We rent deburring cells to foundries and machine shops, and I want our own six-axis robot arm in them, complete with an air-driven deburring spindle and a plate to stand on. We'd build 300 a year. It's a mid-priced product: it has to earn its keep for years, but nobody pays extra for polish. It carries 6 kg, with the weight's centre up to 150 mm ahead of the flange and 100 mm off its axis. I need at least 1.1 m from the first axis to the flange, 300° of swing at the base, 100° of wrist bend each way, 120°/s on the three main axes, and a return to the same point within 0.2 mm.

Renters are rough. Expect metal dust, chips and splashes, and anything hanging off the arm will get snagged. Somebody will run an axis past its end at full speed, and that mustn't cost us a major part. A unit may sit unplugged for a year and must still know its position. Our depot has hand tools and a hoist, no measuring gear: they must be able to re-zero it, and change any drive belt without taking the arm apart.

It gets 400 V three-phase and 7 bar air from a separate cabinet, which isn't your job. The tool flange is ISO 9409-1-50-4-M6. Our cells have M20 floor anchors on an 820 x 620 mm rectangle; keep the plate within 1 m x 1 m and everything together under 350 kg. We have a general machine shop with sheet-metal work, welding, assembly and painting, and can buy from foundries, forges, moulders, gear cutters, grinders, platers and the usual drive and electronics suppliers.

# The design

**What the brief asks of the joints**

The worst pose is the arm stretched level. I allow 34 kg for the upper arm, 20 kg for the elbow unit and 13 kg for the wrist; these are estimates, to be weighed.

1. **Link lengths.** The shoulder stands 500 mm up, directly over axis 1. An upper arm of 650, a forearm of 485 and 102.5 from wrist centre to flange give 1,237.5 mm of reach.

2. **Torque at each axis.** Each rating is the lesser of what the reducer bears and what the motor gives through belt and gear at 70 % efficiency.
 - Axis 1 carries no weight. The motor gives 0.7 x 4.8 x 144 = 484 N m.
 - Axis 2 holds 9.81 x (34 x 0.35 + 20 x 0.65 + 13 x 1.08 + 6 x 1.39) = 464 N m, against 523 rated. The peak of 1,070 leaves about 600 N m to accelerate some 40 kg m², or 15 rad/s² before rotor inertia.
 - Axis 3 holds 9.81 x (13 x 0.43 + 6 x 0.74) = 98 N m, against 178.
 - Axes 4 and 5 hold 6 x 9.81 x 0.27 = 16 N m, and about 18 with the head, against 39 and 24.
 - Axis 6 holds 6 x 9.81 x 0.10 = 6 N m, against 17.

**Carrying the arm and hiding its cables**

3. **Forks at shoulder and elbow.** An arm hung on one side needs fewer machined seats and could carry 6 kg. But the harness would then share the driven side with the belt, and a 100 N side push at 1.4 m would put 140 N m into one bearing. I carry each joint on both sides: reducer on one, a hollow steel journal in a 60 x 78 x 10 ball bearing on the other. The harness passes through the journal, away from the shoulder and elbow belts. The moving faces have 4 mm between them.

4. **Strain wave reducers behind toothed belts.** Planetary gears cost less, but their backlash acts directly on a 1.2 m arm, where 0.2 mm is only 0.01°. The hollow units leave room for the harness at axis 1 and for the wrist shafts at axis 4. Belts let the motors stand beside them and add ratio: 144 to 1 on axis 1, about 161 to 1 on axis 2 and 145 to 1 on axis 3. At 140°/s the shoulder motor turns at about 3,760 rpm, below its 5,000 limit.

**Keeping the wrist slim**

5. **Wrist motors at the elbow.** A 400 W motor is 60 mm square and 128 long. Two motors in the wrist would load the arm's end and send power wires through the roll joint. I stack all three behind the elbow, where they partly balance the forearm. The price is a roll tube, a tube shaft and a core shaft inside one another, then mitre gears and belts. Play in those gears is divided by 80 at axis 5 and 50 at axis 6.

6. **One thicker prong.** The bend reducer is 29.7 long, so its prong is 20 mm thicker than the other. Hollows in the fork let the head's ring swing 120° each way.

**Surviving renters**

7. **Closed castings.** Thirteen gaskets seal the flat covers, lip seals guard both journals and the forearm's nose, and a V-ring under a brim seals the turret. Flange sealant closes the hood and wrist covers.

8. **Stops that give way first.** Axis 1 meets a polyurethane bush on a 20 mm soft steel pin. In an overrun the pin bends, at an estimated 13 kN, and is knocked out and renewed. The other main stops use rubber or polyurethane buffers. The rear shoulder stop may see 17 kN, or 17 x 0.168 = 2.9 kN m. The motor's rotor sends part of that through the reducer, possibly above its 1,070 N m peak, so the gear is checked after such a hit. That share must be worked out; above the peak, a softer, longer buffer is needed. The front shoulder buffers are only 15 mm high, where the rear one yields by 27, so they must be made longer; the elbow's, 12 and 15 mm high, go through the same sum.

9. **Zeroing with a pin.** A 5 mm pin through paired holes sets axes 1 to 5; on axes 2, 3 and 5 a cover comes off first. Axis 6 is set with the tool off, by a fixed gauge in the depot's kit: it sits in the flange's recess and dowel hole, and the flange is turned until the gauge's foot meets the milled side of the head. A 2.6 Ah cell keeps the turn counters for an estimated 17 months.

**Structure and materials**

10. **Sand castings.** At 300 a year, die-casting tools for pieces this large would not pay back. A welded steel turret with the same 8 mm walls would weigh 2.9 times as much and need many seams. The moving castings are A356 aluminium. The base is cast iron, since weight there does no harm. At the forearm's thinnest ring, 98 outside and 85 inside, even the elbow's full 459 N m gives 459,000 / 40,100 = 11 MPa. Casting and stiffness set this wall, not strength.

11. **A separate floor plate.** The 19 mm steel plate spans 900 x 860 and carries the anchor holes. Four M16 on a 360 mm square and two dowels hold the base.

**Harness and air**

12. **Loose wires through axes 1 to 3.** A braided bundle would bind as it twists, so there the fine-stranded wires lie loose in grease, on acetal liners. I estimate up to 1,040°/m of twist at the elbow, against 1,700 allowed. That run must keep its 426 mm length. No wire enters the wrist. Two 6 mm hoses end at self-closing outlets on the elbow hood; the last hose, to the spindle, is fitted for each job.

**Making**

- Nine sand castings: 3 mm of stock on most machined faces, draft, and cores that print through openings the design needs anyway. Seats are then milled and bored.
- Flat covers, motor plates and floor plate: laser-cut flat sheet and plate, with no bends.
- Journals, rings, shafts and cartridges: turned C45, with the fitting diameters of a piece cut in one chucking where possible. Tight shaft seats are ground. The core shaft alone is hardened, ground shafting.
- Wrist head, tool holder, lantern and reducer pulleys: 6061, turned or milled.
- Gaskets: die-cut nitrile. Cable sleeve and liners: turned acetal.
- Bought: motors with brakes and absolute encoders, reducers, seven belts, motor and wrist pulleys, mitre gears, bearings, seals, buffers, connectors and spindle.

**Assembly and service**

1. Fit the axis 1 drive to the turret, lower it on the base and bolt it from below.
2. Lower the upper arm between the cheeks; add centring ring, journal, motor and belt.
3. Build the elbow unit with forearm, shafts and motor stack, slide it into the fork and secure it in the same way.
4. Add the wrist fork, head, reducers and wrist belts.
5. Draw in the harness, close the covers and fit the tool.
6. Lift the robot by two M12 eyebolts, arm folded back, onto its plate.

**Check against the brief**

- 6 kg with the stated offsets: joint torques suffice on the estimated masses; the whole load path is to be tested.
- Reach 1.1 m: met, 1,237.5 mm.
- Base swing 300°: met, 330°. Wrist bend 100° each way: met, 120° now and still 100° with pads in the fork.
- Main axes 120°/s: designed for 140°/s; to be tested under load.
- Return within 0.2 mm: to be tested.
- Years of service: not shown. The lives of reducers, bearings, belts and wrist gears must be worked out for a renter's duty, and the harness twisted to its end on a rig.
- Dust, chips and splashes: to be tested.
- Nothing to snag: missed from the elbow hood to the tool, where the spindle's last hose runs outside. A sheet-metal cover must hold it from the hood to the forearm's nose. Beside the elbow the fork leaves only 4 mm, so the cover has to run over the top and still let the hatch there come off. May its loop at the wrist stay bare, on a pull-apart coupling?
- Full-speed overrun: to be tested on the three main axes, where the reducers are at risk, once their buffers are sized; missed on axis 5, which has no buffer, so that past its range the head strikes the fork. Polyurethane pads in the fork must catch it within the spare 20°, sized by calculation and placed clear of the six screws whose heads lie there. Axes 4 and 6 have no stop to strike and no wires to tear; only the spindle's outside hose winds up, and it needs a coupling that parts first.
- One year unplugged: 17 months estimated, to be tested.
- Re-zeroing without measuring gear: met by the pin on axes 1 to 5; axis 6 waits for its fixed gauge, which isn't in the model yet, as the flange's dowel hole would otherwise have to be measured against the head. The milled side ends 56 mm ahead of the wrist's centre and the fork 48, which leaves 8 mm. The gauge's foot has to be hooked in there from the side, behind the head's wider ring, before the gauge is pushed 3 mm into the recess and dowel hole. So the foot is 4 mm thick, and 8 - 3 - 4 = 1 mm stays free.
- Any belt without taking the arm apart: missed on axis 1. Its belt lies inside the base, so the robot is lifted off its plate, the harness unplugged, and the turret unbolted from below and hoisted off. The belt must run above the turret's floor, within reach of the shoulder cover on the journal's side, where it comes off once the harness is unplugged in the base and drawn up through it; making room for the motor may raise the shoulder. The other belts are reached through covers, those of axis 4 and of the tube shaft after motor 6 comes out. With its belt off, no brake holds the shoulder or elbow against its 464 or 98 N m. So the hoist takes the weight first, in a sling at the elbow for the shoulder's belt, 464 / 0.65 = 714 N, and round the forearm 0.3 m out for the elbow's, 98 / 0.3 = 327 N.
- 400 V, 7 bar, anchor pattern and ISO flange: met. The flange's dowel hole is reamed to the standard's 6 H7 and left open, and the pin is pressed into the tool adapter; a pin pressed into the flange would need a hole of 5.988 mm and bar other makers' tools. Air pressure at the running spindle is to be tested.
- Plate within 1 m x 1 m: met, 900 x 860.
- Under 350 kg: 302 kg estimated, of which the plate is 99 and the tool 2; to be weighed.
- Middle price: not costed. The wrist, with its many small shafts and gears, is the likeliest place to overspend.

**A buried belt and a bare hose**

Six things are not in the model that follows: the hose's cover, its pull-apart coupling, the pads of axis 5, the longer front buffers, the gauge of axis 6 and the new place for axis 1's belt. Its release waits for all of them, and for the sums of the shoulder's and elbow's stops and of the service life.

design.py (build123d, millimetres) builds the pieces and their assembly, and ends with product, the parts list, where each made piece names the folder of its shop programs. Its other words: bodies: what moves as one, the first standing still; joins: how the copies of a body hold; joints: a tree, each at 0 in the pose drawn; couples: gears, screws, belts and cables; order: each copy with the way it comes from, and how far; show: about six seconds of the product at work; stands: false if it is held, hung or bolted down; mounted: what a wall, door or bench holds; yearly: how many are made in a year; spec: the ratings, loads, sizes and flows of such a product; drives: what moves each axis; tools: tool points with their payload; harnesses: wires and cables with their ends, holds and runs, cut to length; tolerances: datums, sizes and fits that matter, by piece. Part 1 of 6:

FILE: design.py
"""Six-axis path robot of the 6 kg class, with a deburring spindle, on its floor plate."""
import functools
import math
from collections import namedtuple

from build123d import *


# ---------------------------------------------------------------- skeleton and pose
SHOULDER_Z, UPPER_ARM, FOREARM, FLANGE_X = 500, 650, 485, -102.5
BASE_TURN, ARM_RISE, ELBOW_BEND, ROLL, BEND, TWIST = -15, 45.5, 48.5, 12, 10, -12
TUBE_TURN = -30  # the tube shaft meshes with both its belt and its gear
DRAFT, LEAD_IN = 1.2, 0.6
EDGE_BREAK = 0.5  # on cut edges that a hand meets, where the piece is too large to tumble
STOCK = 3  # on cast faces that are machined
SPOT_STOCK, FOOT_SEAT_D, HOOD_SEAT_D = 2, 28, 10  # seats of screw heads are cast proud and spot-faced flush
SEAT, SMALL_SEAT, HOUSING = 0.01, 0.009, 0.012  # bearing seats: over size on shafts (k5 to m5), under size in bores (M7; twice that above 50 mm)
LIGHT_FIT, SLIDING_FIT = 0.004, 0.02  # under size: of the bores for the wrist's small, fast bearings (K6), and of a shaft where its ring must float
GASKET_T, GASKET_SET = 1, 0.8  # as cut and as squeezed
SHEET_T, PLATE_T, THICK_T = 3.04, 4.76, 6.35

# ---------------------------------------------------------------- floor plate and base
FLOOR_L, FLOOR_W, FLOOR_T = 740, 860, 19.05
ANCHOR_EAR, ANCHOR_Y, PAD_D, PAD_T = 80, 310, 56, 12.7
DRUM_R, DRUM_H, BASE_WALL = 213, 240, 8
FOOT_W, FOOT_R, FOOT_Z, SOLE_Z, SOLE_W = 408, 24, 58, 14, 404
BOLT_SQUARE = 360
BOX_X, BOX_W, BOX_Z = 222, 208, 170
BOX_MID = (SOLE_Z + BOX_Z) / 2
BOX_COVER, BOX_MOUTH = (202, 152), (172, 122)
BREATHER_AT, BREATHER_L = (-76, -40), 5  # a brass plug in the front cover
MARK_X, MARK_W, MARK_Z = 222.5, 36, 195.5  # pad for the zeroing pin of axis 1
GAUGE_D, GAUGE_DEPTH = 5, 4.5  # zeroing pin of axes 1 to 5
BASE_PIN_D, BASE_PIN_L, BASE_PIN_SUNK, BASE_PIN_POINTS = 12, 40, 15, [(186, -135), (186, 135)]  # locate the base on its plate
BASE_SLOT_RUN = 2  # the second dowel stands in a slot that points at the first
RIM_SEAL_R, RIM_SEAL_H = 210, 8  # rebate in the drum's rim, and fitted height of the V-ring in it
DRAIN_W, DRAIN_ANGLES = 6.35, (30, 100)  # notches that drain the rebate outside the lip
DECK_Z, DECK_T, DECK_PAD_D, CELLAR_R, WELL_R, WELL_Z = 70, 22, 140, 178, 198, 150
MOAT_R, BERM_Z, DECK_LIP_D, CELLAR_COVER_D, BOX_REACH = 105, 80, 64, 396, {-1: 148, 1: 130}
# The stop of axis 1 is met 1 degree past its range. Its sleeve takes a slow touch; in an overrun the soft steel pin bends at about 13 kN,
# which takes 30 J for each degree and spares the lug, and is then knocked out and renewed.
STOP_R, STOP_BOSS_D, STOP_BOSS_DROP, KNOCK_OUT_D = 126, 48, 8, 8
STOP_PIN_D, STOP_PIN_SUNK, STOP_PIN_FREE, STOP_NECK_D, STOP_SLEEVE_D, STOP_SLEEVE_L = 20, 30, 34, 17, 36, 22
STOP_LUG_R, STOP_LUG_W, STOP_LUG_Z, STOP_BRACE_Z, STOP_BRACE_W = 140, 24, 120, 142, 104
Bumper = namedtuple("Bumper", "d height floor screw")  # a polyurethane ring round the head of a cap screw
ELBOW_BUMPER = Bumper(32, 12, 2, 10)
BASE_RIB_T, BASE_RIB_R, BASE_RIB_Z = 10, 106, 130
POWER_AT, SIGNAL_AT, AIR_AT, EARTH_AT = (-48, -30), (12, -30), [(46, -38), (70, -38)], (-76, -2)  # on the connector plate
POWER_D, SIGNAL_D, BULKHEAD_D, HOSE_D, EARTH_SPOT_D = 40, 23, 12, 6, 17.5
CLIP_D = {"Large": 17, "Medium": 15, "Small": 14}
BOARD_L, BOARD_W, BOARD_T, BOARD_UP, STANDOFF_L = 156, 50, 1.6, 32, 8
CELL_AT, CELL_PEGS, CELL_PEG_D = (-64, 16), [(2.75, 6), (49.23, -6)], 2.64  # plus pin and pegs of the AA holder, Keystone 2460

# ---------------------------------------------------------------- turret
TURRET_Z, TURRET_WALL = DRUM_H + 2, 8
RIM_Z, SLOPE, ROOF_Z, ROOF_T = 247, 38, 378, 7
CHEEK_IN, CHEEK_OUT, CHEEK_IN_R, CHEEK_OUT_R, CHEEK_LEAN = 132, 189, 116, 94, 9
ARCH_R, ARCH_SCREW_R, ARCH_MOUTH_R, ARCH_PITCH = 90, 82, 74, 81
ARCH_DROP = 3 * ARCH_PITCH
CHEEK_PAD_Y, CHEEK_SEAT_Y, CHEEK_PAD_D = 130, 144, 124  # inner and outer face of the cheek's inner wall
SKIRT_R, SKIRT_Z, FLOOR_Z = 202, 186, 200
SKIRT_POCKET_W, SKIRT_POCKET_H, SKIRT_POCKET_Y = 190, 38, SKIRT_R - TURRET_WALL  # cored under each cheek, so that the skirt keeps an even wall
NECK_R, NECK_FLANGE_R, NECK_FLANGE_T, GUSSET_R, GUSSET_Z = 89, 100, 20, 190, 132
LID_X, LID_W, LID_R, LID_RIM, LID_PAD_H, LID_FRAME_T = 70, 154, 211, 15, 2, 18  # its seat is a machined pad, on a frame deep enough for blind threads
STEP_Y, STEP_Z, HAUNCH_X = 169, 287, -100  # the sloping front runs into the cheeks; behind them lies a step
BRIM_X, BRIM_Z = 110, 248  # below the flat cheeks a round brim roofs the V-ring
HATCH, HATCH_RIM = 96, 16  # hand-hole plates
TURRET_HATCH_UP, TURRET_HATCH_SUNK, BUFFER_UP = 160, 5, 94  # up the slope from the rim
BUFFER_Y, BUFFER_BOSS_H = 62, 12  # the arm's casting lands on the buffers 2.5 degrees past its range, beside its hatch
Buffer = namedtuple("Buffer", "d height edge screw stud")  # without a stud it is held by a screw sunk in its top
BUFFER, REAR_BUFFER, BUFFER_FLOOR = Buffer(25, 15, 6, 6, 0), Buffer(50, 63, 4, 10, 16), 3
# A horn on the arm's back meets the rear buffer 3 degrees past the range. The arm at full speed, with its rotors and its fall, squeezes it by 27 mm, at 17 kN.
REAR_STOP, REAR_STOP_DIP, REAR_STOP_R, REAR_STOP_Y = 43, 15, 168, 105  # back from upright; the horn's face then dips so far below level
HORN_R, HORN_W, HORN_TIP, HORN_FOOT_X, HORN_WALL, PEDESTAL_UNDER = 194, 44, 26, -160, 10, 12
LIFT_Y, LIFT_BACK, LIFT_PAD_D = 160, 50, 30  # seats for two M12 eyebolts, above the centre of mass with the arm folded back

# ---------------------------------------------------------------- upper arm: shoulder at the origin, elbow toward -x
ARM_Y, ARM_R, ARM_EDGE, ARM_WALL, HUB_R = 128, 82, 12, 7, 116
FORK_Y, FORK_NOSE_X, FORK_ROOT_X = 88, -392, -336
COVER_Y, COVER_D, COVER_PCD, COVER_MOUTH_D = 136, 150, 135, 121
PRONG_PAD_Y, PRONG_SEAT_Y, PRONG_PAD_D, PRONG_JOURNAL_Y = 86, 96, 88, 100
HUB_RECESS_D = 212
BELT_WAY_Y, BELT_WAY_Z, BELT_WAY_W = 122, 27, 22  # channels in the near prong that keep the cast wall 4.5 from the elbow belt
ARM_HATCH_X, ARM_BUFFER_Z = -258, -70
ELBOW_STOP_AT, ELBOW_STOP_Y, ELBOW_STOP_LUG = (-72, 80), 72, (32, 22)  # a bumper on the elbow housing meets a lug in the fork 3 degrees past the upward range
HUB_GAUGE_R, ELBOW_GAUGE_R, ROLL_GAUGE_X, BEND_GAUGE_AT = 60, 55, -315.5, (-34, 21.5)
FIXTURE_D, HUB_FIXTURE_R, PRONG_FIXTURE_R = 6.6, 66, 54  # holes for the fixture's screws, plugged afterwards

# ---------------------------------------------------------------- elbow housing and forearm: axis 4 along x
ELBOW_FRONT, ELBOW_REAR, ELBOW_Y, ELBOW_Z, ELBOW_EDGE, ELBOW_WALL = -90, 94, 66, 101, 12, 6
ELBOW_BOSS_D, ELBOW_BOSS_Y = 160, 84
ELBOW_RECESS_D, ELBOW_END_T, ELBOW_MOUTH_Y = 146, 12, 53
STACK_X, STACK_Y, STACK_Z, STACK_WAIST, LEDGE_T = -14, 46, 93, 31, 17  # plate of the three wrist motors, and the ledges under it
HOOD_END, HOOD_Y, HOOD_Z, HOOD_WALL, HOOD_FLANGE_T, HOOD_DRAFT = 236, 53, 101, 4.5, 8, 2.5
LANTERN_L, LANTERN_W, LANTERN_BORE, LANTERN_WINDOW, LANTERN_WINDOW_D, LANTERN_SPIGOT = 52, 62, 40, 22, 28, 3
AIR_OUT_X, AIR_OUT_AT, AIR_OUT_RISE = 205, [(0, 30), (0, 54)], 30  # air outlets in the hood's far side, looking forward and up
TIE_BAR_L, TIE_BAR_W, NUT_BAR_W, ELBOW_HATCH_X = 56, 24, 10, -39
STACK_SLACKEN, STACK_TAKE_UP = 5, 1  # travel of motors 4 and 5: inward to put their belts on, outward to tension them
ROOT_Z, ROOT_T, WEDGE_X = 107, 14, -120
TUBE = [(64, ELBOW_FRONT), (64, -160), (55, -299), (49, -309), (49, -349)]  # radius and x of the forearm
NOSE_X, NOSE_SEAT = TUBE[-1][1], 18
LUG_X, LUG_L, LUG_W, LUG_Z, LUG_HOLE_D = -316, 22, 14, 65, 6
ROLL_TUBE_D, ROLL_TUBE_BORE, ROLL_FLANGE_T, ROLL_HUB_L, ROLL_TAPER_L, DRIVER_HOLE_D = 44, 21, 8, 21, 8.5, 5
ROLL_SHOULDER_D, NOSE_BORE_L = 73, 46  # the reducer locates the tube; the nose's bearing is pressed to the tube's shoulder and floats in an H7 bore
TUBE_SHAFT_D, TUBE_SHAFT_BORE, TUBE_STOCK_D, TUBE_SHAFT_L, TUBE_TAIL_L = 15, 9, 17, 376, 24.5  # only its two ends are turned down
SET_COLLAR_D, SET_COLLAR_L, CORE_SHIM_D = 16, 8, 10  # DIN 705 A: it draws the core shaft's gear back against the front bearing
SHAFT_D = 8
KEY_W, KEY_L, KEY_DEPTH = 3, 8, 1.8  # keys of the wrist's shafts, DIN 6885 A, 3 wide as on 8 mm servo shafts

# ---------------------------------------------------------------- wrist: its centre at the origin
WRIST_R, WRIST_REAR, WRIST_WAIST, WRIST_COLLAR_R, WRIST_COVER_GRIP = 48, 135, 78, 48.5, 10
WRIST_Y, WRIST_SPLIT_Y, WRIST_EDGE, WRIST_FORK_Y, WRIST_SWING, WRIST_TAPER_R = 62, 35, 25, 23, 42, 69
WRIST_GAP_Y, WRIST_PAD_D = 25, 80  # the prongs are left as cast, 3.5 from the head, but for a faced pad under the bend reducer
WIDER = {-1: 20, 1: 0}  # the prong that holds the bend reducer is the thicker one
BEND_RANGE, SCALLOP = 120, [(37, 53), (41, 64), (41, 110)]  # radius and reach of the hollows in the fork that the head's ring swings into
COVER_ROOMS, IDLER_ROOM = [(36, 29, 8.5), (20, 20, 23)], (27, 20.5)  # milled in the covers: front radius, rear radius and depth over the flanges and the belt; diameter and depth over the idler
CARTRIDGE_D, CARTRIDGE_FLANGE_D, CARTRIDGE_FLANGE_T, CARTRIDGE_PCD = 40, 55, 4, 48
HEAD_JOURNAL_D, HEAD_JOURNAL_FLANGE_D, HEAD_JOURNAL_PCD = 44, 62, 54
CARTRIDGE_BOSS_D, CARTRIDGE_BOSS_H, LIP_D, COLLAR_D, SHIM_T, WRIST_PULLEY_Y = 30, 7, 18, 11, 0.5, 43.5
CIRCLIP_T, CIRCLIP_BACK, CIRCLIP_LUG, CIRCLIP_GAP, CIRCLIP_HOLE_D = 1, 2.5, 4.2, 5, 2  # DIN 472, 22 x 1: it keeps a cross shaft from sliding into its mesh
CIRCLIP_GROOVE_D, CIRCLIP_GROOVE_W, CIRCLIP_LAND = 23, 1.1, 3  # its groove, and the bore that it needs ahead of the bearing
PULLEY_BEARING_PLAY = 0.1  # under the bend shaft's outer bearing, whose seat keeps that shaft from sliding into its mesh
WRIST_SCREW_X, WRIST_SPOT_D, END_FLOAT = 68, 13, 0.05
IDLER_X, IDLER_THROW, IDLER_FOOT_D, IDLER_FOOT_L, IDLER_FLATS = 43, 2.5, 14, 10, 12  # eccentric posts that tension the wrist belts
WRIST_EYES, WRIST_EYE_H = [(-23, 8, 16), (-8, -22, 10)], 1  # cast rings on the covers: x, z and diameter
HEAD_R, HEAD_Y, HEAD_RING_X, HEAD_FACE_X, HEAD_RING_D = 34, 21.5, -74, -94.5, 78
HEAD_FLAT_X, HEAD_BARREL_X, HEAD_BARREL_R = -56, -63, 37  # between its flat sides and its ring the head is round
HEAD_ROOM_D, HEAD_FLOOR_Y, HEAD_SEAT_Y, PINION_BEARING_X = 40, -15, -20, -23
RETAINER_D, RETAINER_T, BEND_LID_T, BEND_LID_H = 56, 2.5, 5.5, 8.5
PINION_SHIM_BORE, PINION_SHIM_T = 16, 0.2  # DIN 988, chosen at assembly: it takes up the pinion's end float and still lets the flange reducer seat on the head
HEAD_BEARING_ROOM = 0.5  # under the head's bearing, so that the bend reducer alone locates the head
FLANGE_D, FLANGE_T, FLANGE_RECESS_D, FLANGE_RECESS_DEPTH, FLANGE_PCD, FLANGE_DOWEL = 63, 7.5, 31.5, 6, 50, 6  # ISO 9409-1-50-4-M6; a tool's screws enter 6 to 7 mm
FLANGE_GRIP = 4  # its own screws lie sunk, outside the recess

# ---------------------------------------------------------------- tool: in the wrist's frame
ADAPTER_T, ADAPTER_SKIRT = 7, 6
TOOL_ARM_W, TOOL_NECK_W, TOOL_STEP_X, TOOL_ARM_END, TOOL_ARM_TOP = 36, 34, -138, -171, 30
CLAMP_X, CLAMP_Z, CLAMP_Y, CLAMP_SCREW_X, CLAMP_SCREW_Z = (-220, -158), (-10, 34), 30, -166, (-1, 25)
CLAMP_GAP, CLAMP_HEEL, DIMPLE = 0.5, 3, 1.5  # each jaw stands on a heel, so that its screws draw it onto the spindle
SPINDLE_X, SPINDLE_D, SPINDLE_TOP, QUILL_OFFSET = -200, 50, 80, 29
INLET_Z = 54

# ---------------------------------------------------------------- bought drive units
# The two wrist units are flat cup units of size 20 (the CSD-20-2UH pattern): a 70 x 14 gear set and a crossed roller bearing, one behind the other in a
# case of 70 x 29.7. Their outputs are tapped to order. They are open at the back, and the wave generator runs on the robot maker's own shaft and bearings.
Reducer = namedtuple("Reducer", "size ratio rated peak kg od flange pcd count screw body depth out_z out_d out_pcd out_count out_screw recess shaft bore in_pcd in_screw tail")
MAIN_GEAR = Reducer(45, 120, 523, 1070, 10.0, 195, 16, 180, 18, 6, 160, 44, 32, 134, 100, 12, 8, 80, 70, 52, 61, 4, 8)
ELBOW_GEAR = Reducer(32, 120, 178, 459, 3.9, 142, 11, 132, 12, 5, 115, 28, 25, 97, 72, 16, 5, 58, 50, 36, 43, 3, 0)
ROLL_GEAR = Reducer(25, 50, 39, 98, 2.0, 110, 9, 102, 12, 4, 90, 27.5, 21, 76, 57, 12, 4, 48, 42, 29, 35.5, 3, 7)
BEND_GEAR = Reducer(20, 80, 24, 51, 0.65, 70, 24.7, 64, 12, 3, 58, 0, 29.7, 46, 32, 8, 4, 16, 14, SHAFT_D, 0, 0, 0)
FLANGE_GEAR = BEND_GEAR._replace(ratio=50, rated=17, peak=39, out_pcd=40, out_screw=3)
RECESS_DEPTH, OUTPUT_SPIGOT_L = 5, 3
CUP_D, CUP_L, CUP_WALL, WAVE_GENERATOR_Z = 51, 14, 0.6, (1.7, 6.9)  # flexspline and wave generator of the flat units, from the back of the case

Motor = namedtuple("Motor", "watts torque amps kg frame stator brake encoder pilot pcd screw shaft shaft_l key")
TURRET_MOTOR = Motor(1500, 4.8, 4.2, 5.6, 100, 108, 38, 30, 95, 115, 8, 19, 40, 6)
SHOULDER_MOTOR = Motor(2000, 6.4, 5.7, 6.6, 100, 127, 38, 30, 95, 115, 8, 19, 40, 6)
ELBOW_MOTOR = Motor(1000, 3.2, 3.0, 3.8, 80, 100, 36, 26, 70, 90, 6, 19, 35, 6)
WRIST_MOTOR = Motor(400, 1.27, 1.4, 1.7, 60, 72, 34, 22, 50, 70, 4, 14, 30, 5)
FLANGE_MOTOR = Motor(200, 0.64, 0.8, 1.3, 60, 52, 34, 22, 50, 70, 4, 11, 30, 4)
STACK_MOTORS = (WRIST_MOTOR, FLANGE_MOTOR)

Belt = namedtuple("Belt", "pitch width teeth driven driver spare", defaults=(0,))  # HTD profile; an idler takes up the spare teeth
TURRET_BELT, SHOULDER_BELT, ELBOW_BELT = Belt(5, 15, 100, 48, 40), Belt(5, 15, 115, 48, 36), Belt(5, 15, 160, 36, 30)
ROLL_BELT, BEND_BELT, WRIST_BELT = Belt(5, 9, 50, 30, 20), Belt(5, 9, 45, 20, 20), Belt(3, 9, 85, 32, 32, 1)
CORD = {5: 0.572, 3: 0.381}  # pitch line above the pulley's tips
MAIN_BELT_OUT, ELBOW_BELT_OUT, ROLL_BELT_OUT, BEND_BELT_OUT = 20, 14, 30, 14  # middle of each belt, ahead of its motor's flange
MOTOR_PLATE, ELBOW_PLATE_D, TAKE_UP = (100, 140), 114, 3
SLEEVE_D, SLEEVE_BORE, SLEEVE_L = 46, 40, 122
GROOVE = {5: (3.2, 2.15, 0.6), 3: (1.9, 1.25, 0.35)}  # HTD: width, depth and the radius at the tips

Bearing = namedtuple("Bearing", "name d od width")
JOURNAL_BEARING, ROLL_BEARING, HEAD_BEARING = Bearing("ball bearing 6812", 60, 78, 10), Bearing("ball bearing 6714", 70, 85, 7), Bearing("ball bearing 6806", 30, 42, 7)
# C3 clearance where a tight seat would take up all the normal clearance of a fast bearing
TUBE_BEARING, PINION_BEARING = Bearing("ball bearing 6802 C3", 15, 24, 5), Bearing("double-row angular ball bearing 30/8 C3", 8, 22, 11)
IDLER_BEARING = Bearing("ball bearing 6701 C3", 12, 18, 4)
PULLEY_BEARING, PILOT_BEARING = Bearing("ball bearing 608", 8, 22, 7), Bearing("ball bearing 688 C3", 8, 16, 5)
CORE_BEARING, LOCATING_BEARING = Bearing("ball bearing MR128", 8, 12, 3.5), Bearing("flanged ball bearing MF128", 8, 12, 3.5)
BEARING_FLANGE_D, BEARING_FLANGE_T = 13.6, 0.8
JOURNAL_SEAL, ROLL_SEAL = Bearing("rotary shaft seal", 60, 80, 8), Bearing("rotary shaft seal", 70, 85, 8)
JOURNAL_FLANGE_D, JOURNAL_FLANGE_T, JOURNAL_PCD, JOURNAL_PILOT_D, JOURNAL_PILOT_L, JOURNAL_L, JOURNAL_BORE = 96, 6, 82, 66, 11, 38, 48
JOURNAL_SEAT, LINER_T = 20, 2  # floor of the bearing's seat, below the seal's face; wall of the journal's liner

Mitre = namedtuple("Mitre", "module teeth face front back hub pin")  # front and back: from the cone's apex; without a cross pin it is keyed
LARGE_MITRE, SMALL_MITRE = Mitre(1.5, 24, 6, 17, 28, 25, 3), Mitre(1, 20, 3.5, 7.5, 16.5, 15, 2.5)
TUBE_MITRE = LARGE_MITRE._replace(back=36, pin=0)  # its long hub puts the key behind the core shaft's bearings

TAP_DRILL = {3: 2.5, 4: 3.3, 5: 4.2, 6: 5, 8: 6.8, 10: 8.5, 12: 10.2, 16: 14}
PITCH = {3: 0.5, 4: 0.7, 5: 0.8, 6: 1, 8: 1.25, 10: 1.5, 12: 1.75, 16: 2}
CLEARANCE = {3: 3.4, 4: 4.5, 5: 5.5, 6: 6.6, 8: 9, 10: 11, 16: 18}
COUNTERBORE = {3: 6, 4: 7.5, 5: 9.5, 6: 11}
CAP_HEAD = {3: (5.5, 2.5), 4: (7, 3), 5: (8.5, 4), 6: (10, 5), 8: (13, 6), 10: (16, 8), 16: (24, 14)}  # ISO 4762: head and key
BUTTON_HEAD = {4: 7.6, 5: 9.5, 6: 10.5, 8: 14}  # ISO 7380


# ================================================================ sizes that follow
def tan(angle):
    return math.tan(math.radians(angle))


def polar(r, angle):
    return r * math.cos(math.radians(angle)), r * math.sin(math.radians(angle))


def circle_of(pcd, count, start=0):
    return [polar(pcd / 2, start + k * 360 / count) for k in range(count)]


def corners(x, y):
    return [(x, y), (-x, y), (-x, -y), (x, -y)]


def face_x(x, way, y=0, z=0):
    """A face that looks along +x or -x; likewise face_y and face_z."""
    return Plane((x, y, z), (0, way, 0), (way, 0, 0))


def face_y(y, way, x=0, z=0):
    return Plane((x, y, z), (-way, 0, 0), (0, way, 0))


def face_z(z, way, x=0, y=0):
    return Plane((x, y, z), (1, 0, 0), (0, 0, way))


def housing_d(bearing):
    return bearing.od - (LIGHT_FIT if bearing.d == SHAFT_D else HOUSING * (2 if bearing.od > 50 else 1))


def seat_r(bearing):
    return (bearing.d + SEAT) / 2


def pitch_r(teeth, pitch):
    return teeth * pitch / (2 * math.pi)


def centres(belt):
    """The distance between the axes at which a belt is taut."""
    straight = (belt.teeth - belt.spare - (belt.driven + belt.driver) / 2) * belt.pitch
    step = pitch_r(belt.driven - belt.driver, belt.pitch)
    return (straight + math.sqrt(straight ** 2 - 8 * step ** 2)) / 4


def belt_wheels(belt, idler=None):
    """Centres and pitch radii, clockwise from the driven pulley; an idler on the belt's back has a negative radius."""
    between = [(*idler, -IDLER_BEARING.od / 2 - belt.pitch / 4)] if idler else []
    return [(0, 0, pitch_r(belt.driven, belt.pitch)), *between, (centres(belt), 0, pitch_r(belt.driver, belt.pitch))]


def belt_path(wheels):
    """For each wheel: its centre and radius, the outward angle at which the belt arrives, the length on it and the span after it."""
    spans = [(math.atan2(by - ay, bx - ax), math.hypot(bx - ax, by - ay), ar - br) for (ax, ay, ar), (bx, by, br) in zip(wheels, wheels[1:] + wheels[:1])]
    outward = [heading + math.acos(step / apart) for heading, apart, step in spans]
    return [(x, y, r, outward[k - 1], abs(r) * ((outward[k - 1] - outward[k]) * math.copysign(1, r) % math.tau), math.sqrt(spans[k][1] ** 2 - spans[k][2] ** 2))
            for k, (x, y, r) in enumerate(wheels)]


def idler_height(belt, x):
    """How far from the line of centres the idler stands when the belt is taut."""
    length = lambda z: sum(wrap + span for *_, wrap, span in belt_path(belt_wheels(belt, (x, z))))
    return min((k / 100 for k in range(800, 2400)), key=lambda z: abs(length(z) - belt.teeth * belt.pitch))


def leaning(back, y=0):
    """On the shoulder's axis, its z so far back from upright."""
    return Location((0, y, SHOULDER_Z), (0, back, 0))


def cheek_radius(y):
    return CHEEK_IN_R + (CHEEK_OUT_R - CHEEK_IN_R) * (y - CHEEK_IN) / (CHEEK_OUT - CHEEK_IN)


def lifting_face(way):
    cone = math.degrees(math.atan2(CHEEK_IN_R - CHEEK_OUT_R, CHEEK_OUT - CHEEK_IN))
    return Plane(leaning(LIFT_BACK, way * LIFT_Y) * Location((0, 0, cheek_radius(LIFT_Y) + 1.5), (-way * cone, 0, 0)))


def slope_face(up):
    """The turret's sloping front, so far up from its rim."""
    run, rise = polar(up, SLOPE)
    return Plane(Location((run - DRUM_R, 0, RIM_Z + rise), (0, -SLOPE, 0)))


NECK_Z = DECK_Z + MAIN_GEAR.out_z
TURRET_MOTOR_X = round(centres(TURRET_BELT), 1)
SHOULDER_MOTOR_Z = SHOULDER_Z - round(centres(SHOULDER_BELT), 2)
ELBOW_MOTOR_X = round(centres(ELBOW_BELT), 1) - UPPER_ARM
ROLL_MOTOR_Z, BEND_MOTOR_Z = round(centres(ROLL_BELT), 1), -centres(BEND_BELT)
CROSS_X = centres(WRIST_BELT)
HUB_SEAT_Y, ELBOW_SEAT_Y = CHEEK_PAD_Y - MAIN_GEAR.out_z, PRONG_PAD_Y - ELBOW_GEAR.out_z
ROLL_OUT_X = ELBOW_FRONT - ROLL_GEAR.out_z
ROLL_TUBE_L = ROLL_OUT_X + FOREARM - WRIST_REAR
ROLL_SPIGOT_L = WRIST_REAR - CROSS_X - TUBE_MITRE.back - SHIM_T
STACK_BACK = STACK_X + THICK_T
PINION_BEARING_Y = LARGE_MITRE.back + SHIM_T
CROSS_END_Y = WRIST_PULLEY_Y + WRIST_BELT.width + 2
WRIST_BELT_Y = (WRIST_PULLEY_Y + CROSS_END_Y) / 2
TO_STACK = FOREARM - CROSS_X + STACK_BACK
COUPLING_X, COUPLING_KEY = STACK_BACK + LANTERN_WINDOW - 1, 8
TUBE_MITRE_KEY = TUBE_MITRE.back - 1 - KEY_L / 2
TUBE_FRONT, TUBE_SHOULDER = SMALL_MITRE.back + SHIM_T + BEARING_FLANGE_T, TUBE_MITRE.back + SHIM_T + TUBE_BEARING.width  # from the gears' apex
WRIST_SIDES = {way: WRIST_SPLIT_Y + wider for way, wider in WIDER.items()}
BEND_GEAR_Y, FLANGE_GEAR_X = WRIST_FORK_Y + BEND_GEAR.out_z, -FLANGE_X - FLANGE_T - FLANGE_GEAR.out_z  # backs of the two cases, from the wrist's centre
PILOT_Z = BEND_GEAR.out_z - OUTPUT_SPIGOT_L - PILOT_BEARING.width  # the bearing in the output's bore, where the wave generator's hub ends
GENERATOR_KEY_Z = (WAVE_GENERATOR_Z[0] + PILOT_Z) / 2
CORE_SHAFT_L = round(FOREARM + COUPLING_X - 1 - CROSS_X - SMALL_MITRE.front)
AIR_OUTLET = face_y(HOOD_Y - (AIR_OUT_X - ELBOW_REAR) * tan(HOOD_DRAFT), 1, AIR_OUT_X).rotated((0, 0, -HOOD_DRAFT))
HOOD_SIDE_T = HOOD_WALL + 4 * tan(HOOD_DRAFT)
FOOT_SEATS, HOOD_SEATS = face_z(FOOT_Z, 1), face_x(ELBOW_REAR + HOOD_FLANGE_T, 1)
IDLER_Z = idler_height(WRIST_BELT, IDLER_X - IDLER_THROW)  # in the middle of its throw, which gives or takes 1.3 mm of belt
IDLER_L = IDLER_FOOT_L + 2 * IDLER_BEARING.width + 0.1
DECK_UNDER, SOLE = face_z(DECK_Z - DECK_T, -1), face_z(PAD_T, -1)
FIXTURE_HOLES = [face_y(way * y, facing * way, x, side * r) for way, y, facing, x, r in ((1, ARM_Y, 1, 0, HUB_FIXTURE_R), (1, FORK_Y, -1, -UPPER_ARM, PRONG_FIXTURE_R), (-1, FORK_Y, -1, -UPPER_ARM, PRONG_FIXTURE_R))
                 for side in (-1, 1)]
LUG_HOLE = face_y(-LUG_W / 2, -1, LUG_X, LUG_Z - 8)

# Tapped holes: the face, the places on it, the thread and its depth.
Taps = namedtuple("Taps", "face points size depth")
BOX_POINTS = corners(93, 68) + [(0, 68), (0, -68), (93, 0), (-93, 0)]
ARCH_POINTS = [polar(ARCH_SCREW_R, 45 * k) for k in range(5)] + [(side * ARCH_SCREW_R, -k * ARCH_PITCH) for side in (-1, 1) for k in (1, 2, 3)] + [(0, -ARCH_DROP)]
LID_POINTS = [polar(LID_R - LID_RIM / 2, a) for a in (-19.5, -6.5, 6.5, 19.5)] + [(x, share * (LID_W - LID_RIM) / 2) for x, shares in (
    (LID_X + LID_RIM / 2, (-1, -1 / 3, 1 / 3, 1)), (134, (-1, 1))) for share in shares]
HATCH_POINTS = corners((HATCH - HATCH_RIM) / 2, (HATCH - HATCH_RIM) / 2)
COVER_POINTS = circle_of(COVER_PCD, 6, 42)
MOTOR_PLATE_POINTS = corners(25, 61)
BOLT_POINTS = corners(BOLT_SQUARE / 2, BOLT_SQUARE / 2)
BOARD_POINTS = corners(BOARD_L / 2 - 5, BOARD_W / 2 - 5)
ROOT_POINTS = corners(42, 60) + corners(18, 86)
WRIST_POINTS = [polar(29.5, a) for a in (60, 90, 120, 240, 270, 300)]
WRIST_COVER_POINTS = [polar(40.5, a) for a in (116, 180, 244)] + [(x, side * z) for x, z in ((26, 40.5), (68, 40.5), (108, 21)) for side in (-1, 1)]
CASE_POINTS = circle_of(BEND_GEAR.pcd, BEND_GEAR.count, 180 / BEND_GEAR.count)

FLOOR_TAPS = Taps(face_z(FLOOR_T, 1), BOLT_POINTS, 16, FLOOR_T)
BOX_TAPS = {way: Taps(face_x(way * BOX_X, way, z=BOX_MID), BOX_POINTS, 5, 10) for way in (-1, 1)}
BASE_CLIP_TAP = Taps(face_z(DECK_Z - DECK_T, -1, 116, 17), [(0, 0)], 6, 13)
BASE_EARTH_TAPS = [Taps(face_z(DECK_Z - DECK_T, -1, 104, y), [(0, 0)], 4, 8) for y in (-60, 60)]
CELLAR_TAPS = Taps(SOLE, circle_of(CELLAR_COVER_D - 18, 8, 22.5), 5, 10)
NECK_TAPS = Taps(face_z(NECK_Z, -1), circle_of(MAIN_GEAR.pcd, MAIN_GEAR.count), 6, 16)
TURRET_MOTOR_TAPS = Taps(face_z(SKIRT_Z, -1, TURRET_MOTOR_X), MOTOR_PLATE_POINTS, 6, FLOOR_Z - SKIRT_Z)
SHOULDER_MOTOR_TAPS = Taps(face_y(-CHEEK_SEAT_Y, -1, z=SHOULDER_MOTOR_Z), [(y, x) for x, y in MOTOR_PLATE_POINTS], 6, 12)
ARCH_TAPS = {way: Taps(face_y(way * CHEEK_OUT, way, z=SHOULDER_Z), ARCH_POINTS, 5, 10) for way in (-1, 1)}
CHEEK_JOURNAL_TAPS = Taps(face_y(CHEEK_SEAT_Y, 1, z=SHOULDER_Z), circle_of(JOURNAL_PCD, 6), 6, 13)
LID_TAPS = Taps(face_z(ROOF_Z + LID_PAD_H, 1), LID_POINTS, 5, 10)
TURRET_HATCH_TAPS = Taps(slope_face(TURRET_HATCH_UP).offset(-TURRET_HATCH_SUNK), HATCH_POINTS, 5, 10)
TURRET_BUFFER_TAPS = Taps(slope_face(BUFFER_UP).offset(BUFFER_BOSS_H), [(0, -BUFFER_Y), (0, BUFFER_Y)], BUFFER.screw, 11)
REAR_BUFFER_TAP = Taps(Plane(leaning(REAR_STOP_DIP, REAR_STOP_Y) * Pos(REAR_STOP_R, 0, -REAR_BUFFER.height)), [(0, 0)], REAR_BUFFER.screw, REAR_BUFFER.stud + 2.5)
LIFTING_TAPS = [Taps(lifting_face(way), [(0, 0)], 12, 21) for way in (-1, 1)]
TURRET_EARTH_TAP = Taps(face_y(CHEEK_SEAT_Y + 2, 1, 42, 335), [(0, 0)], 4, 8)
JACKING_TAPS = Taps(face_z(JOURNAL_FLANGE_T, 1), circle_of(JOURNAL_PCD, 2, 30), 6, JOURNAL_FLANGE_T)
TURRET_CLIP_TAP = Taps(face_z(222, 1, 98, 85).rotated((13, 0, 0)), [(0, 0)], 6, 13)  # it leans toward the lid's mouth
CHEEK_CLIP_TAP = Taps(face_y(CHEEK_SEAT_Y + 2, 1, -15, 350), [(0, 0)], 6, 15)
HUB_TAPS = Taps(face_y(-HUB_SEAT_Y, -1), circle_of(MAIN_GEAR.pcd, MAIN_GEAR.count), 6, 16)
COVER_TAPS = {(way, x): Taps(face_y(way * COVER_Y, way, x), COVER_POINTS, 5, 10) for way in (-1, 1) for x in (-UPPER_ARM, ELBOW_MOTOR_X)}
ELBOW_MOTOR_TAPS = Taps(face_y(-PRONG_SEAT_Y, -1, ELBOW_MOTOR_X), circle_of(100, 4), 5, 10)
PRONG_JOURNAL_TAPS = Taps(face_y(PRONG_JOURNAL_Y, 1, -UPPER_ARM), circle_of(JOURNAL_PCD, 6, 90), 6, 13)
ARM_HATCH_TAPS = Taps(face_z(-ARM_R, -1, ARM_HATCH_X), HATCH_POINTS, 5, 10)
ARM_BUFFER_TAP = Taps(Plane((FORK_ROOT_X - ARM_R - ARM_BUFFER_Z, 0, ARM_BUFFER_Z), (0, 1, 0), (-1, 0, -1)), [(0, 0)], 6, 11)
ARM_CLIP_TAP = Taps(face_z(ARM_R - 24, -1, -234, 22), [(0, 0)], 6, 13)
PRONG_CLIP_TAP = Taps(face_y(PRONG_JOURNAL_Y, 1, -378, 14), [(0, 0)], 6, 13)
ARM_EARTH_TAP = Taps(face_y(PRONG_JOURNAL_Y, 1, -366, -36), [(0, 0)], 4, 8)
ELBOW_EARTH_TAP = Taps(face_x(ELBOW_REAR - 8, 1, 44, -44), [(0, 0)], 4, 8)
ELBOW_STOP_TAP = Taps(face_y(ELBOW_STOP_Y, 1, *ELBOW_STOP_AT), [(0, 0)], ELBOW_BUMPER.screw, 20.5)
LANTERN_TAPS = Taps(face_z(0, -1), circle_of(FLANGE_MOTOR.pcd, 4, 45), 4, THICK_T)
ELBOW_GEAR_TAPS = Taps(face_y(-ELBOW_SEAT_Y, -1), circle_of(ELBOW_GEAR.pcd, ELBOW_GEAR.count), 5, 12)
ROLL_GEAR_TAPS = Taps(face_x(ELBOW_FRONT, -1), circle_of(ROLL_GEAR.pcd, ROLL_GEAR.count), 4, 13.5)
ROOT_TAPS = Taps(face_x(ELBOW_FRONT, 1), ROOT_POINTS, 6, 12)
STACK_TAPS = Taps(face_x(STACK_X, 1), corners(39, 82), 5, 12)
ELBOW_HATCH_TAPS = Taps(face_z(ELBOW_Z + 2, 1, ELBOW_HATCH_X), HATCH_POINTS, 5, 10)
NUT_BAR_TAPS = Taps(face_z(PLATE_T, 1), [polar(WRIST_MOTOR.pcd / 2, a) for a in (-45, 45)], 4, PLATE_T)
HOOD_TAPS = Taps(face_x(ELBOW_REAR, 1), corners(59, 80) + [(59, 0), (-59, 0)], 5, 10)
TIE_BAR_TAPS = Taps(face_x(LANTERN_W / 2, 1, z=LANTERN_L - 9), [(-6, 0), (6, 0)], 4, 7)
ROLL_TUBE_TAPS = Taps(face_z(ROLL_TUBE_L, 1), WRIST_POINTS, 5, 14.5)
WRIST_COVER_TAPS = {way: Taps(face_y(way * y, way), [(-way * x, z) for x, z in WRIST_COVER_POINTS], 3, 7) for way, y in WRIST_SIDES.items()}
BEND_GEAR_TAPS = Taps(face_y(BEND_GEAR.flange - BEND_GEAR_Y, -1), CASE_POINTS, 3, BEND_GEAR.out_z - BEND_GEAR.flange)
CARTRIDGE_TAPS = {way: Taps(face_y(way * y, way, CROSS_X), circle_of(CARTRIDGE_PCD, 4, 45), 3, 7) for way, y in WRIST_SIDES.items()}
IDLER_TAPS = {way: Taps(face_y(way * y, way, IDLER_X, way * IDLER_Z), [(0, 0)], 3, 8.5) for way, y in WRIST_SIDES.items()}
HEAD_JOURNAL_TAPS = Taps(face_y(WRIST_SPLIT_Y, 1), circle_of(HEAD_JOURNAL_PCD, 4, 45), 3, 7)
HEAD_TAPS = Taps(face_x(-FLANGE_GEAR_X, -1), CASE_POINTS, 3, 6.2)
FLANGE_TAPS = Taps(face_z(FLANGE_T, 1), circle_of(FLANGE_PCD, 4), 6, FLANGE_T)
ADAPTER_TAPS = Taps(face_z(ADAPTER_T, 1), [(0, -9), (0, 9)], 6, ADAPTER_T)
TOOL_ARM_TAPS = {way: Taps(face_y(way * TOOL_ARM_W / 2, way, CLAMP_SCREW_X), [(0, z) for z in CLAMP_SCREW_Z], 5, 11) for way in (-1, 1)}
BLOW_TAP = Taps(face_z(TOOL_ARM_TOP, 1, -150, -11), [(0, 0)], 5, 7)
NOZZLE_TAP, SPARE_TAP = [Taps(face_z(-TOOL_ARM_W / 2, -1, x, BLOW_TAP.face.origin.Y), [(0, 0)], 5, 7.5) for x in (BLOW_TAP.face.origin.X, -122)]
CLAMP_TAP = Taps(face_y(-CLAMP_Y, -1, SPINDLE_X, CLAMP_SCREW_Z[0]), [(0, 0)], 5, 6)

# Reamed holes: the face, the places on it, the diameter and its depth
Pins = namedtuple("Pins", "face points d depth")
PIN_PLAY = 0.03
FLOOR_PINS, SOLE_PINS = Pins(FLOOR_TAPS.face, BASE_PIN_POINTS, BASE_PIN_D - HOUSING, FLOOR_T + 1), Pins(SOLE, BASE_PIN_POINTS[:1], BASE_PIN_D + PIN_PLAY, 15)
SOLE_SLOT = Plane(SOLE * Location((*BASE_PIN_POINTS[1], 0), (0, 0, 90)))
STOP_SOCKET = Pins(face_z(BERM_Z, 1, y=STOP_R), [(0, 0)], STOP_PIN_D - 2 * HOUSING, STOP_PIN_SUNK)
ADAPTER_PINS = Pins(ADAPTER_TAPS.face, [(-11, 0), (11, 0)], FLANGE_DOWEL - HOUSING, ADAPTER_T + 1)
TOOL_ARM_PINS = Pins(face_x(FLANGE_X - ADAPTER_T, 1), ADAPTER_PINS.points, FLANGE_DOWEL + PIN_PLAY, 7)
# At an axis' zero (upper arm upright, forearm level, wrist straight) the zeroing pin goes through the first hole into the second.
# Axis 6 is zeroed with a gauge, from the flange's recess and dowel hole to the head's milled side.
GAUGES = {axis: (Pins(guide, [(0, 0)], GAUGE_D, wall), Pins(socket, [(0, 0)], GAUGE_D, GAUGE_DEPTH)) for axis, guide, wall, socket in (
    (1, face_x(1.5 - MARK_X, -1, z=MARK_Z), 17.5, face_x(-SKIRT_R, -1, z=MARK_Z)),
    (2, face_y(CHEEK_IN + TURRET_WALL + 1, 1, z=SHOULDER_Z + HUB_GAUGE_R), 10, face_y(ARM_Y, 1, -HUB_GAUGE_R)),
    (3, face_y(PRONG_SEAT_Y + 2, 1, -UPPER_ARM - ELBOW_GAUGE_R), 11, face_y(ELBOW_BOSS_Y, 1, z=ELBOW_GAUGE_R)),
    (4, face_y(TUBE[-1][0], 1, ROLL_GAUGE_X), 11, face_x(-ROLL_TUBE_D / 2, -1, z=ROLL_OUT_X - ROLL_GAUGE_X)),
    (5, face_y(WRIST_SPLIT_Y, 1, *BEND_GAUGE_AT), 13, face_y(HEAD_Y, 1, *BEND_GAUGE_AT)))}


# ================================================================ features, used inside a BuildPart
def rod(face, d, start, end, mode=Mode.ADD, points=((0, 0),)):
    """Cylinders on a face, between two heights above it."""
    with BuildSketch(face.offset(start)) as section:
        with Locations(*points):
            Circle(d / 2)
    extrude(section.sketch, end - start, face.z_dir, mode=mode)


def bore(face, d, depth, points=((0, 0),), above=STOCK + 1):
    rod(face, d, -depth, above, Mode.SUBTRACT, points)


def block(face, w, h, r, start, end, mode=Mode.ADD, points=((0, 0),)):
    """Rounded blocks on a face, between two heights above it."""
    with BuildSketch(face.offset(start)) as section:
        with Locations(*points):
            RectangleRounded(w, h, r) if r else Rectangle(w, h)
    extrude(section.sketch, end - start, face.z_dir, mode=mode)

def drafted(face, w, h, r, height, angle=DRAFT, mode=Mode.ADD):
    """A rounded block that narrows as it rises from a face."""
    less = height * tan(angle)
    with BuildSketch(face) as low:
        RectangleRounded(w, h, r)
    with BuildSketch(face.offset(height)) as high:
        RectangleRounded(w - 2 * less, h - 2 * less, max(r - less, 1))
    loft([low.sketch, high.sketch], ruled=True, mode=mode)


def prism(face, outline, start, end, mode=Mode.ADD, r=0):
    with BuildSketch(face.offset(start)) as section:
        Polygon(*outline, align=None)
        if r:
            fillet(section.vertices(), r)
    extrude(section.sketch, end - start, face.z_dir, mode=mode)


def turned(profile, face=Plane.XY, mode=Mode.ADD):
    """A profile of (radius, height), revolved about a face's normal."""
    with BuildSketch(Plane(face.origin, face.x_dir, -face.y_dir)) as section:
        Polygon(*profile, align=None)
    revolve(section.sketch, Axis(face.origin, face.z_dir), mode=mode)


def blend(builder, r, points):
    """Rounds the edge whose middle is nearest to each point."""
    fillet([min(builder.edges(), key=lambda edge: (edge @ 0.5 - Vector(point)).length) for point in points], r)


Seat = namedtuple("Seat", "face d depth")


def seats(*bores):
    """Bores that fit, each with a chamfer at its mouth."""
    for face, d, depth in bores:
        turned([(0, 1), (0, -depth), (d / 2, -depth), (d / 2, -LEAD_IN), (d / 2 + LEAD_IN, 0), (d / 2 + LEAD_IN, 1)], face, Mode.SUBTRACT)


def broken_rim(face, r):
    """A chamfer round a pad that has been faced."""
    turned([(r - EDGE_BREAK - 1, 1), (r + 1, -EDGE_BREAK - 1), (r + 1, 1)], face, Mode.SUBTRACT)


def screw_seats(face, d, points):
    """Stock for spot faces."""
    for point in points:
        turned([(0, -1), (d / 2 + 0.3, -1), (d / 2, SPOT_STOCK), (0, SPOT_STOCK)], Plane(face * Pos(point)))


def drilled_depth(taps):
    return taps.depth + 2 * PITCH[taps.size]


def tapped(*tables):
    """Threads at their major diameter, with the tap drill's hole and point below."""
    for taps in tables:
        r, core, deep = taps.size / 2, TAP_DRILL[taps.size] / 2, drilled_depth(taps)
        with BuildPart(mode=Mode.PRIVATE) as hole:
            turned([(0, 0.5), (0, -deep - core / tan(59)), (core, -deep), (core, -taps.depth), (r, -taps.depth), (r, 0.5)])
        add([taps.face * Pos(point) * hole.part for point in taps.points], mode=Mode.SUBTRACT)


def reamed(*tables):
    for face, points, d, depth in tables:
        for point in points:
            turned([(0, 0.5), (0, -depth - d / 2 / tan(59)), (d / 2, -depth), (d / 2, 0.5)], Plane(face * Pos(point)), Mode.SUBTRACT)


def key_floor(d, z=0):
    return face_x(d / 2 - KEY_DEPTH, 1, z=z)


def key_shape(face, mode=Mode.ADD):
    with BuildSketch(face) as outline:
        SlotOverall(KEY_L, KEY_W, 90)
    extrude(outline.sketch, KEY_W, face.z_dir, mode=mode)


def toothed(teeth, pitch, start, end):
    """The rim of an HTD pulley: round grooves that open into rounded tips."""
    width, depth, corner = GROOVE[pitch]
    tip, reach = tip_r(teeth, pitch), width / 2 + corner
    middle, mouth = Vector(groove_points(teeth, pitch)[0]), groove_mouth(teeth, pitch)
    flank = middle + (Vector(polar(tip - corner, mouth)) - middle) * (width / 2 / reach)
    waist = math.degrees(math.atan2(flank.Y, flank.X))
    with BuildSketch(Plane.XY.offset(start)) as rim:
        with BuildLine():
            for angle in (360 * k / teeth for k in range(teeth)):
                RadiusArc(polar(tip, angle - mouth), polar(flank.length, angle - waist), -corner)
                ThreePointArc(polar(flank.length, angle - waist), polar(tip - depth, angle), polar(flank.length, angle + waist))
                RadiusArc(polar(flank.length, angle + waist), polar(tip, angle + mouth), -corner)
                CenterArc((0, 0), tip, angle + mouth, 360 / teeth - 2 * mouth)
        make_face()
    extrude(rim.sketch, end - start, (0, 0, 1))


def crowned(face, x, y, r):
    """A cast box section, its half width x greatest at the parting."""
    less = y * tan(DRAFT)
    with BuildSketch(face, mode=Mode.PRIVATE) as section:
        Polygon((x, 0), (x - less, y), (less - x, y), (-x, 0), (less - x, -y), (x - less, -y), align=None)
        fillet(section.vertices().filter_by(lambda v: abs(v.Y) > 1), r)
    return section.sketch


def arch(face, r, drop, lean=0, corner=0):
    """A half circle on two flanks that end so far below its centre."""
    x, y = polar(r, lean)
    foot = x + (y + drop) * tan(lean)
    with BuildSketch(face, mode=Mode.PRIVATE) as outline:
        with BuildLine():
            ThreePointArc((x, y), (0, r), (-x, y))
            Polyline((-x, y), (-foot, -drop), (foot, -drop), (x, y))
        make_face()
        if corner:
            fillet(outline.vertices().group_by(Axis.Y)[0], corner)
    return outline.sketch


def lid_outline(face, inset):
    with BuildSketch(face, mode=Mode.PRIVATE) as outline:
        Circle(LID_R - inset)
        with Locations((LID_X + inset, 0)):
            Rectangle(LID_R, LID_W - 2 * inset, align=(Align.MIN, Align.CENTER), mode=Mode.INTERSECT)
        fillet(outline.vertices().filter_by(lambda v: abs(v.Y) > 1), 8)
    return outline.sketch


# ================================================================ outer bodies of the castings, with their machining stock
@functools.cache
def base_skin():
    parting = face_z(SOLE_Z, 1)
    with BuildPart() as base:
        drafted(parting, FOOT_W, FOOT_W, FOOT_R, FOOT_Z - SOLE_Z)
        fillet(base.edges().group_by(Axis.Z)[-1], 4)
        turned([(0, SOLE_Z), (DRUM_R + (DRUM_H - SOLE_Z) * tan(DRAFT), SOLE_Z), (DRUM_R, DRUM_H + STOCK), (0, DRUM_H + STOCK)])
        drafted(parting, 2 * (BOX_X + 2 * STOCK), BOX_W + 4, 4, BOX_Z - SOLE_Z)
        drafted(face_z(BOX_Z, 1, 12 - MARK_X), 22, MARK_W, 4, DRUM_H - BOX_Z - 2)
        drafted(face_z(SOLE_Z, -1), SOLE_W, SOLE_W, FOOT_R - 2, SOLE_Z - PAD_T + STOCK, 2)
        blend(base, 6, [(x, y, (FOOT_Z + BOX_Z) / 2) for x, y in corners(DRUM_R - 24, BOX_W / 2)])
        blend(base, 3, [(x, y, FOOT_Z) for x, y in circle_of(2 * DRUM_R, 4, 45)])
        screw_seats(FOOT_SEATS, FOOT_SEAT_D, BOLT_POINTS)
    return base.part


def roof(inset, top):
    """The turret's side view: a sloping front and a level top."""
    rim = RIM_Z - inset / polar(1, SLOPE)[0]
    return [(-DRUM_R - 80, rim - 80 * tan(SLOPE)), (DRUM_R + 5, rim - 80 * tan(SLOPE)), (DRUM_R + 5, top), ((top - rim) / tan(SLOPE) - DRUM_R, top)]


def cheek(way, start, end, inset, foot):
    """A length of a conical cheek, between two distances from the middle."""
    with BuildPart() as part:
        loft([arch(face_y(way * y, way, z=SHOULDER_Z), cheek_radius(y) - inset, SHOULDER_Z - foot, CHEEK_LEAN) for y in (start, end)], ruled=True)
    return part.part


def pedestal():
    """The rear buffer's seat: it goes through the roof into the corner of the side and rear walls"""
    (front, _, high), (rear, _, low) = [(REAR_BUFFER_TAP.face * Pos(side * (REAR_BUFFER.d / 2 + 1), 0)).position for side in (-1, 1)]
    under = ROOF_Z - PEDESTAL_UNDER
    with BuildPart() as part:
        prism(Plane.XZ, [(front - 12, under), (DRUM_R, under), (DRUM_R, ROOF_Z - 1), (rear + 4, ROOF_Z - 1), (rear, low), (front, high), (front - 14, ROOF_Z - 1)], -CHEEK_IN, REAR_BUFFER.d / 2 - REAR_STOP_Y)
        rod(Plane.XY, 2 * DRUM_R, TURRET_Z, SHOULDER_Z, Mode.INTERSECT)
    return part.part


@functools.cache
def turret_skin():
    with BuildPart() as turret:
        prism(Plane.XZ, roof(0, ROOF_Z), -CHEEK_IN, CHEEK_IN)
        add([cheek(way, CHEEK_IN, CHEEK_OUT + STOCK, 0, TURRET_Z) for way in (-1, 1)])
        foot, heel, *_ = roof(0, ROOF_Z)
        prism(Plane.XZ, [foot, heel, (heel[0], STEP_Z), (HAUNCH_X, STEP_Z), (HAUNCH_X, RIM_Z + (DRUM_R + HAUNCH_X) * tan(SLOPE))], -STEP_Y, STEP_Y)
        with BuildPart():
            turned([(0, TURRET_Z), (DRUM_R + 10, TURRET_Z), (DRUM_R + 10, RIM_Z - 1), (CHEEK_OUT - 16, RIM_Z + 4), (0, RIM_Z + 4)])
            block(Plane.XY, 2 * BRIM_X, 3 * DRUM_R, 0, 0, ROOF_Z, Mode.INTERSECT)
        rod(Plane.XY, 2 * DRUM_R, TURRET_Z, SHOULDER_Z + 2 * CHEEK_IN_R, Mode.INTERSECT)
        rod(face_y(-CHEEK_PAD_Y, 1, z=SHOULDER_Z), CHEEK_PAD_D, -4, 2)
        turned([(0, NECK_Z - STOCK), (NECK_FLANGE_R, NECK_Z - STOCK), (NECK_FLANGE_R, NECK_Z + NECK_FLANGE_T), (NECK_R, NECK_Z + NECK_FLANGE_T + 8),
                (NECK_R, SKIRT_Z + 2), (SKIRT_R - 3, SKIRT_Z + 2), (SKIRT_R, SKIRT_Z + 5), (SKIRT_R, TURRET_Z), (0, TURRET_Z)])  # skirt and neck
        for angle in range(60, 360, 60):  # gussets
            prism(Plane.XZ.rotated((0, 0, angle)), [(NECK_R - 2, GUSSET_Z), (GUSSET_R, SKIRT_Z + 3), (NECK_R - 2, SKIRT_Z + 3)], -TURRET_WALL / 2, TURRET_WALL / 2)
        block(face_z(STOP_LUG_Z, 1, y=28 - STOP_LUG_R), STOP_LUG_W, 56, 3, 0, SKIRT_Z + 3 - STOP_LUG_Z)  # stop lug: a web from neck to floor, braced across its outer edge
        brace = [(STOP_LUG_W / 2 - 1, STOP_BRACE_Z), (STOP_BRACE_W / 2, SKIRT_Z + 3)]
        prism(Plane.XZ, brace + [(-x, z) for x, z in brace[::-1]], STOP_LUG_R - 14, STOP_LUG_R - 4)
        block(TURRET_MOTOR_TAPS.face, 66, 16, 7, -4, STOCK, points=[(0, y) for _, y in MOTOR_PLATE_POINTS[1:3]])
        blend(turret, 5, [(0, way * CHEEK_IN, SHOULDER_Z + CHEEK_IN_R) for way in (-1, 1)])
        blend(turret, 8, [(-DRUM_R, 0, RIM_Z)])
        blend(turret, 20, [((ROOF_Z - RIM_Z) / tan(SLOPE) - DRUM_R, 0, ROOF_Z)])
        block(TURRET_HATCH_TAPS.face, HATCH + 5, HATCH + 5, 10, 0, 2 * TURRET_HATCH_SUNK, Mode.SUBTRACT)
        r = BUFFER.d / 2 + 1.5
        for point in TURRET_BUFFER_TAPS.points:
            turned([(0, -BUFFER_BOSS_H - 2), (r + 5, -BUFFER_BOSS_H - 2), (r, 0), (0, 0)], Plane(TURRET_BUFFER_TAPS.face * Pos(point)))
        extrude(lid_outline(face_z(ROOF_Z - 1, 1), 0), LID_PAD_H + STOCK + 1, (0, 0, 1))
        add(pedestal())
        for tap in LIFTING_TAPS:
            turned([(0, -7), (LIFT_PAD_D / 2 + 10, -7), (LIFT_PAD_D / 2, 0), (0, 0)], tap.face)
    return turret.part


def arm_body(inset):
    """Beam, rounded elbow end and shoulder hub."""
    with BuildPart() as end:
        rod(face_y(0, 1, -UPPER_ARM), 2 * (ARM_R + 1 - inset), inset - ARM_Y - 1, ARM_Y + 1 - inset)
        fillet(end.edges().filter_by(GeomType.CIRCLE), ARM_EDGE - inset)
    with BuildPart() as arm:
        rod(face_y(0, 1), 2 * (HUB_R - inset), inset - ARM_Y, ARM_Y - inset)
        fillet(arm.edges().filter_by(GeomType.CIRCLE), 3)
        extrude(crowned(face_x(-UPPER_ARM, 1), ARM_Y - 0.5 - inset, ARM_R - inset, ARM_EDGE - inset), UPPER_ARM, (1, 0, 0))
        add(end.part)
    return arm.part


def fork_gap(grow):
    """The gap between the prongs, in side view: its floor is a ridge over the elbow motor."""
    far, nose, root = -UPPER_ARM - 2 * ARM_R, FORK_NOSE_X + grow, FORK_ROOT_X + grow * math.sqrt(2)
    flat = ARM_R - (root - nose)
    return [(far, -ARM_R - 30), (root + 30, -ARM_R - 30), (nose, -flat), (nose, flat), (root + 30, ARM_R + 30), (far, ARM_R + 30)]


def horn(inset):
    """A box gusset between hub and beam, whose radial face meets the rear buffer"""
    lean = REAR_STOP - REAR_STOP_DIP
    (_, root), (tip_x, tip) = [polar(r, 90 + lean) for r in (ARM_R, HORN_R)]
    with BuildPart() as part:
        sections = []
        for z, end, width in ((root, HORN_FOOT_X + 1.2 * inset, HORN_W), (tip - inset, tip_x - HORN_TIP + 0.7 * inset, HORN_W - 5)):
            x = -z * tan(lean) - 1.2 * inset
            with BuildSketch(face_z(z, 1, (x + end) / 2, ARM_Y - 3 - HORN_W / 2)) as section:
                RectangleRounded(x - end, width - 2 * inset, 3)
            sections.append(section.sketch)
        loft(sections, ruled=True)
    return part.part


COVER_PAD = [(COVER_D / 2 + 3, -12), (COVER_D / 2 + 1, STOCK)]  # foot and top of the cast pad under a round cover


def cover_seat_r():
    (foot, low), (top, high) = COVER_PAD
    return top + (foot - top) * high / (high - low)


@functools.cache
def upper_arm_skin():
    with BuildPart() as arm:
        add(arm_body(0))
        for taps in COVER_TAPS.values():
            turned([(0, COVER_PAD[0][1]), *COVER_PAD, (0, STOCK)], taps.face)
        prism(Plane.XZ, fork_gap(0), -FORK_Y, FORK_Y, Mode.SUBTRACT, 14)
        rod(face_y(-PRONG_PAD_Y, 1, -UPPER_ARM), PRONG_PAD_D, -4, 2)
        blend(arm, 8, [(-ARM_R, 0, side * ARM_R) for side in (-1, 1)])
        blend(arm, 4, [((FORK_ROOT_X - UPPER_ARM) / 2, y, z) for y, z in corners(FORK_Y, ARM_R)])
        blend(arm, 12, [(FORK_ROOT_X, 0, side * ARM_R) for side in (-1, 1)])
        add(horn(0))
        block(face_y(FORK_Y, -1, math.hypot(*ELBOW_STOP_AT) - UPPER_ARM, -ELBOW_STOP_LUG[1] / 2), *ELBOW_STOP_LUG, 4, -2, FORK_Y - ELBOW_STOP_Y)
    return arm.part


@functools.cache
def elbow_housing_skin():
    with BuildPart() as housing:
        extrude(crowned(Plane((ELBOW_FRONT - STOCK, 0, 0), (0, 0, 1), (1, 0, 0)), ELBOW_Z + 1.2, ELBOW_Y, ELBOW_EDGE), ELBOW_REAR - ELBOW_FRONT + 2 * STOCK, (1, 0, 0))
        r = ELBOW_BOSS_D / 2
        for way in (-1, 1):
            turned([(0, 0), (r + 3, 0), (r + 3, ELBOW_Y), (r + 0.3, ELBOW_Y + 3), (r, ELBOW_BOSS_Y - 2), (r - 4, ELBOW_BOSS_Y + 2), (0, ELBOW_BOSS_Y + 2)], face_y(0, way))
        block(ELBOW_HATCH_TAPS.face, HATCH + 2, HATCH + 2, 9, -ELBOW_WALL, 2)
        turned([(0, -14), (ELBOW_BUMPER.d / 2 - 1, -14), (ELBOW_BUMPER.d / 2 - 2, 0), (0, 0)], ELBOW_STOP_TAP.face)
    return housing.part
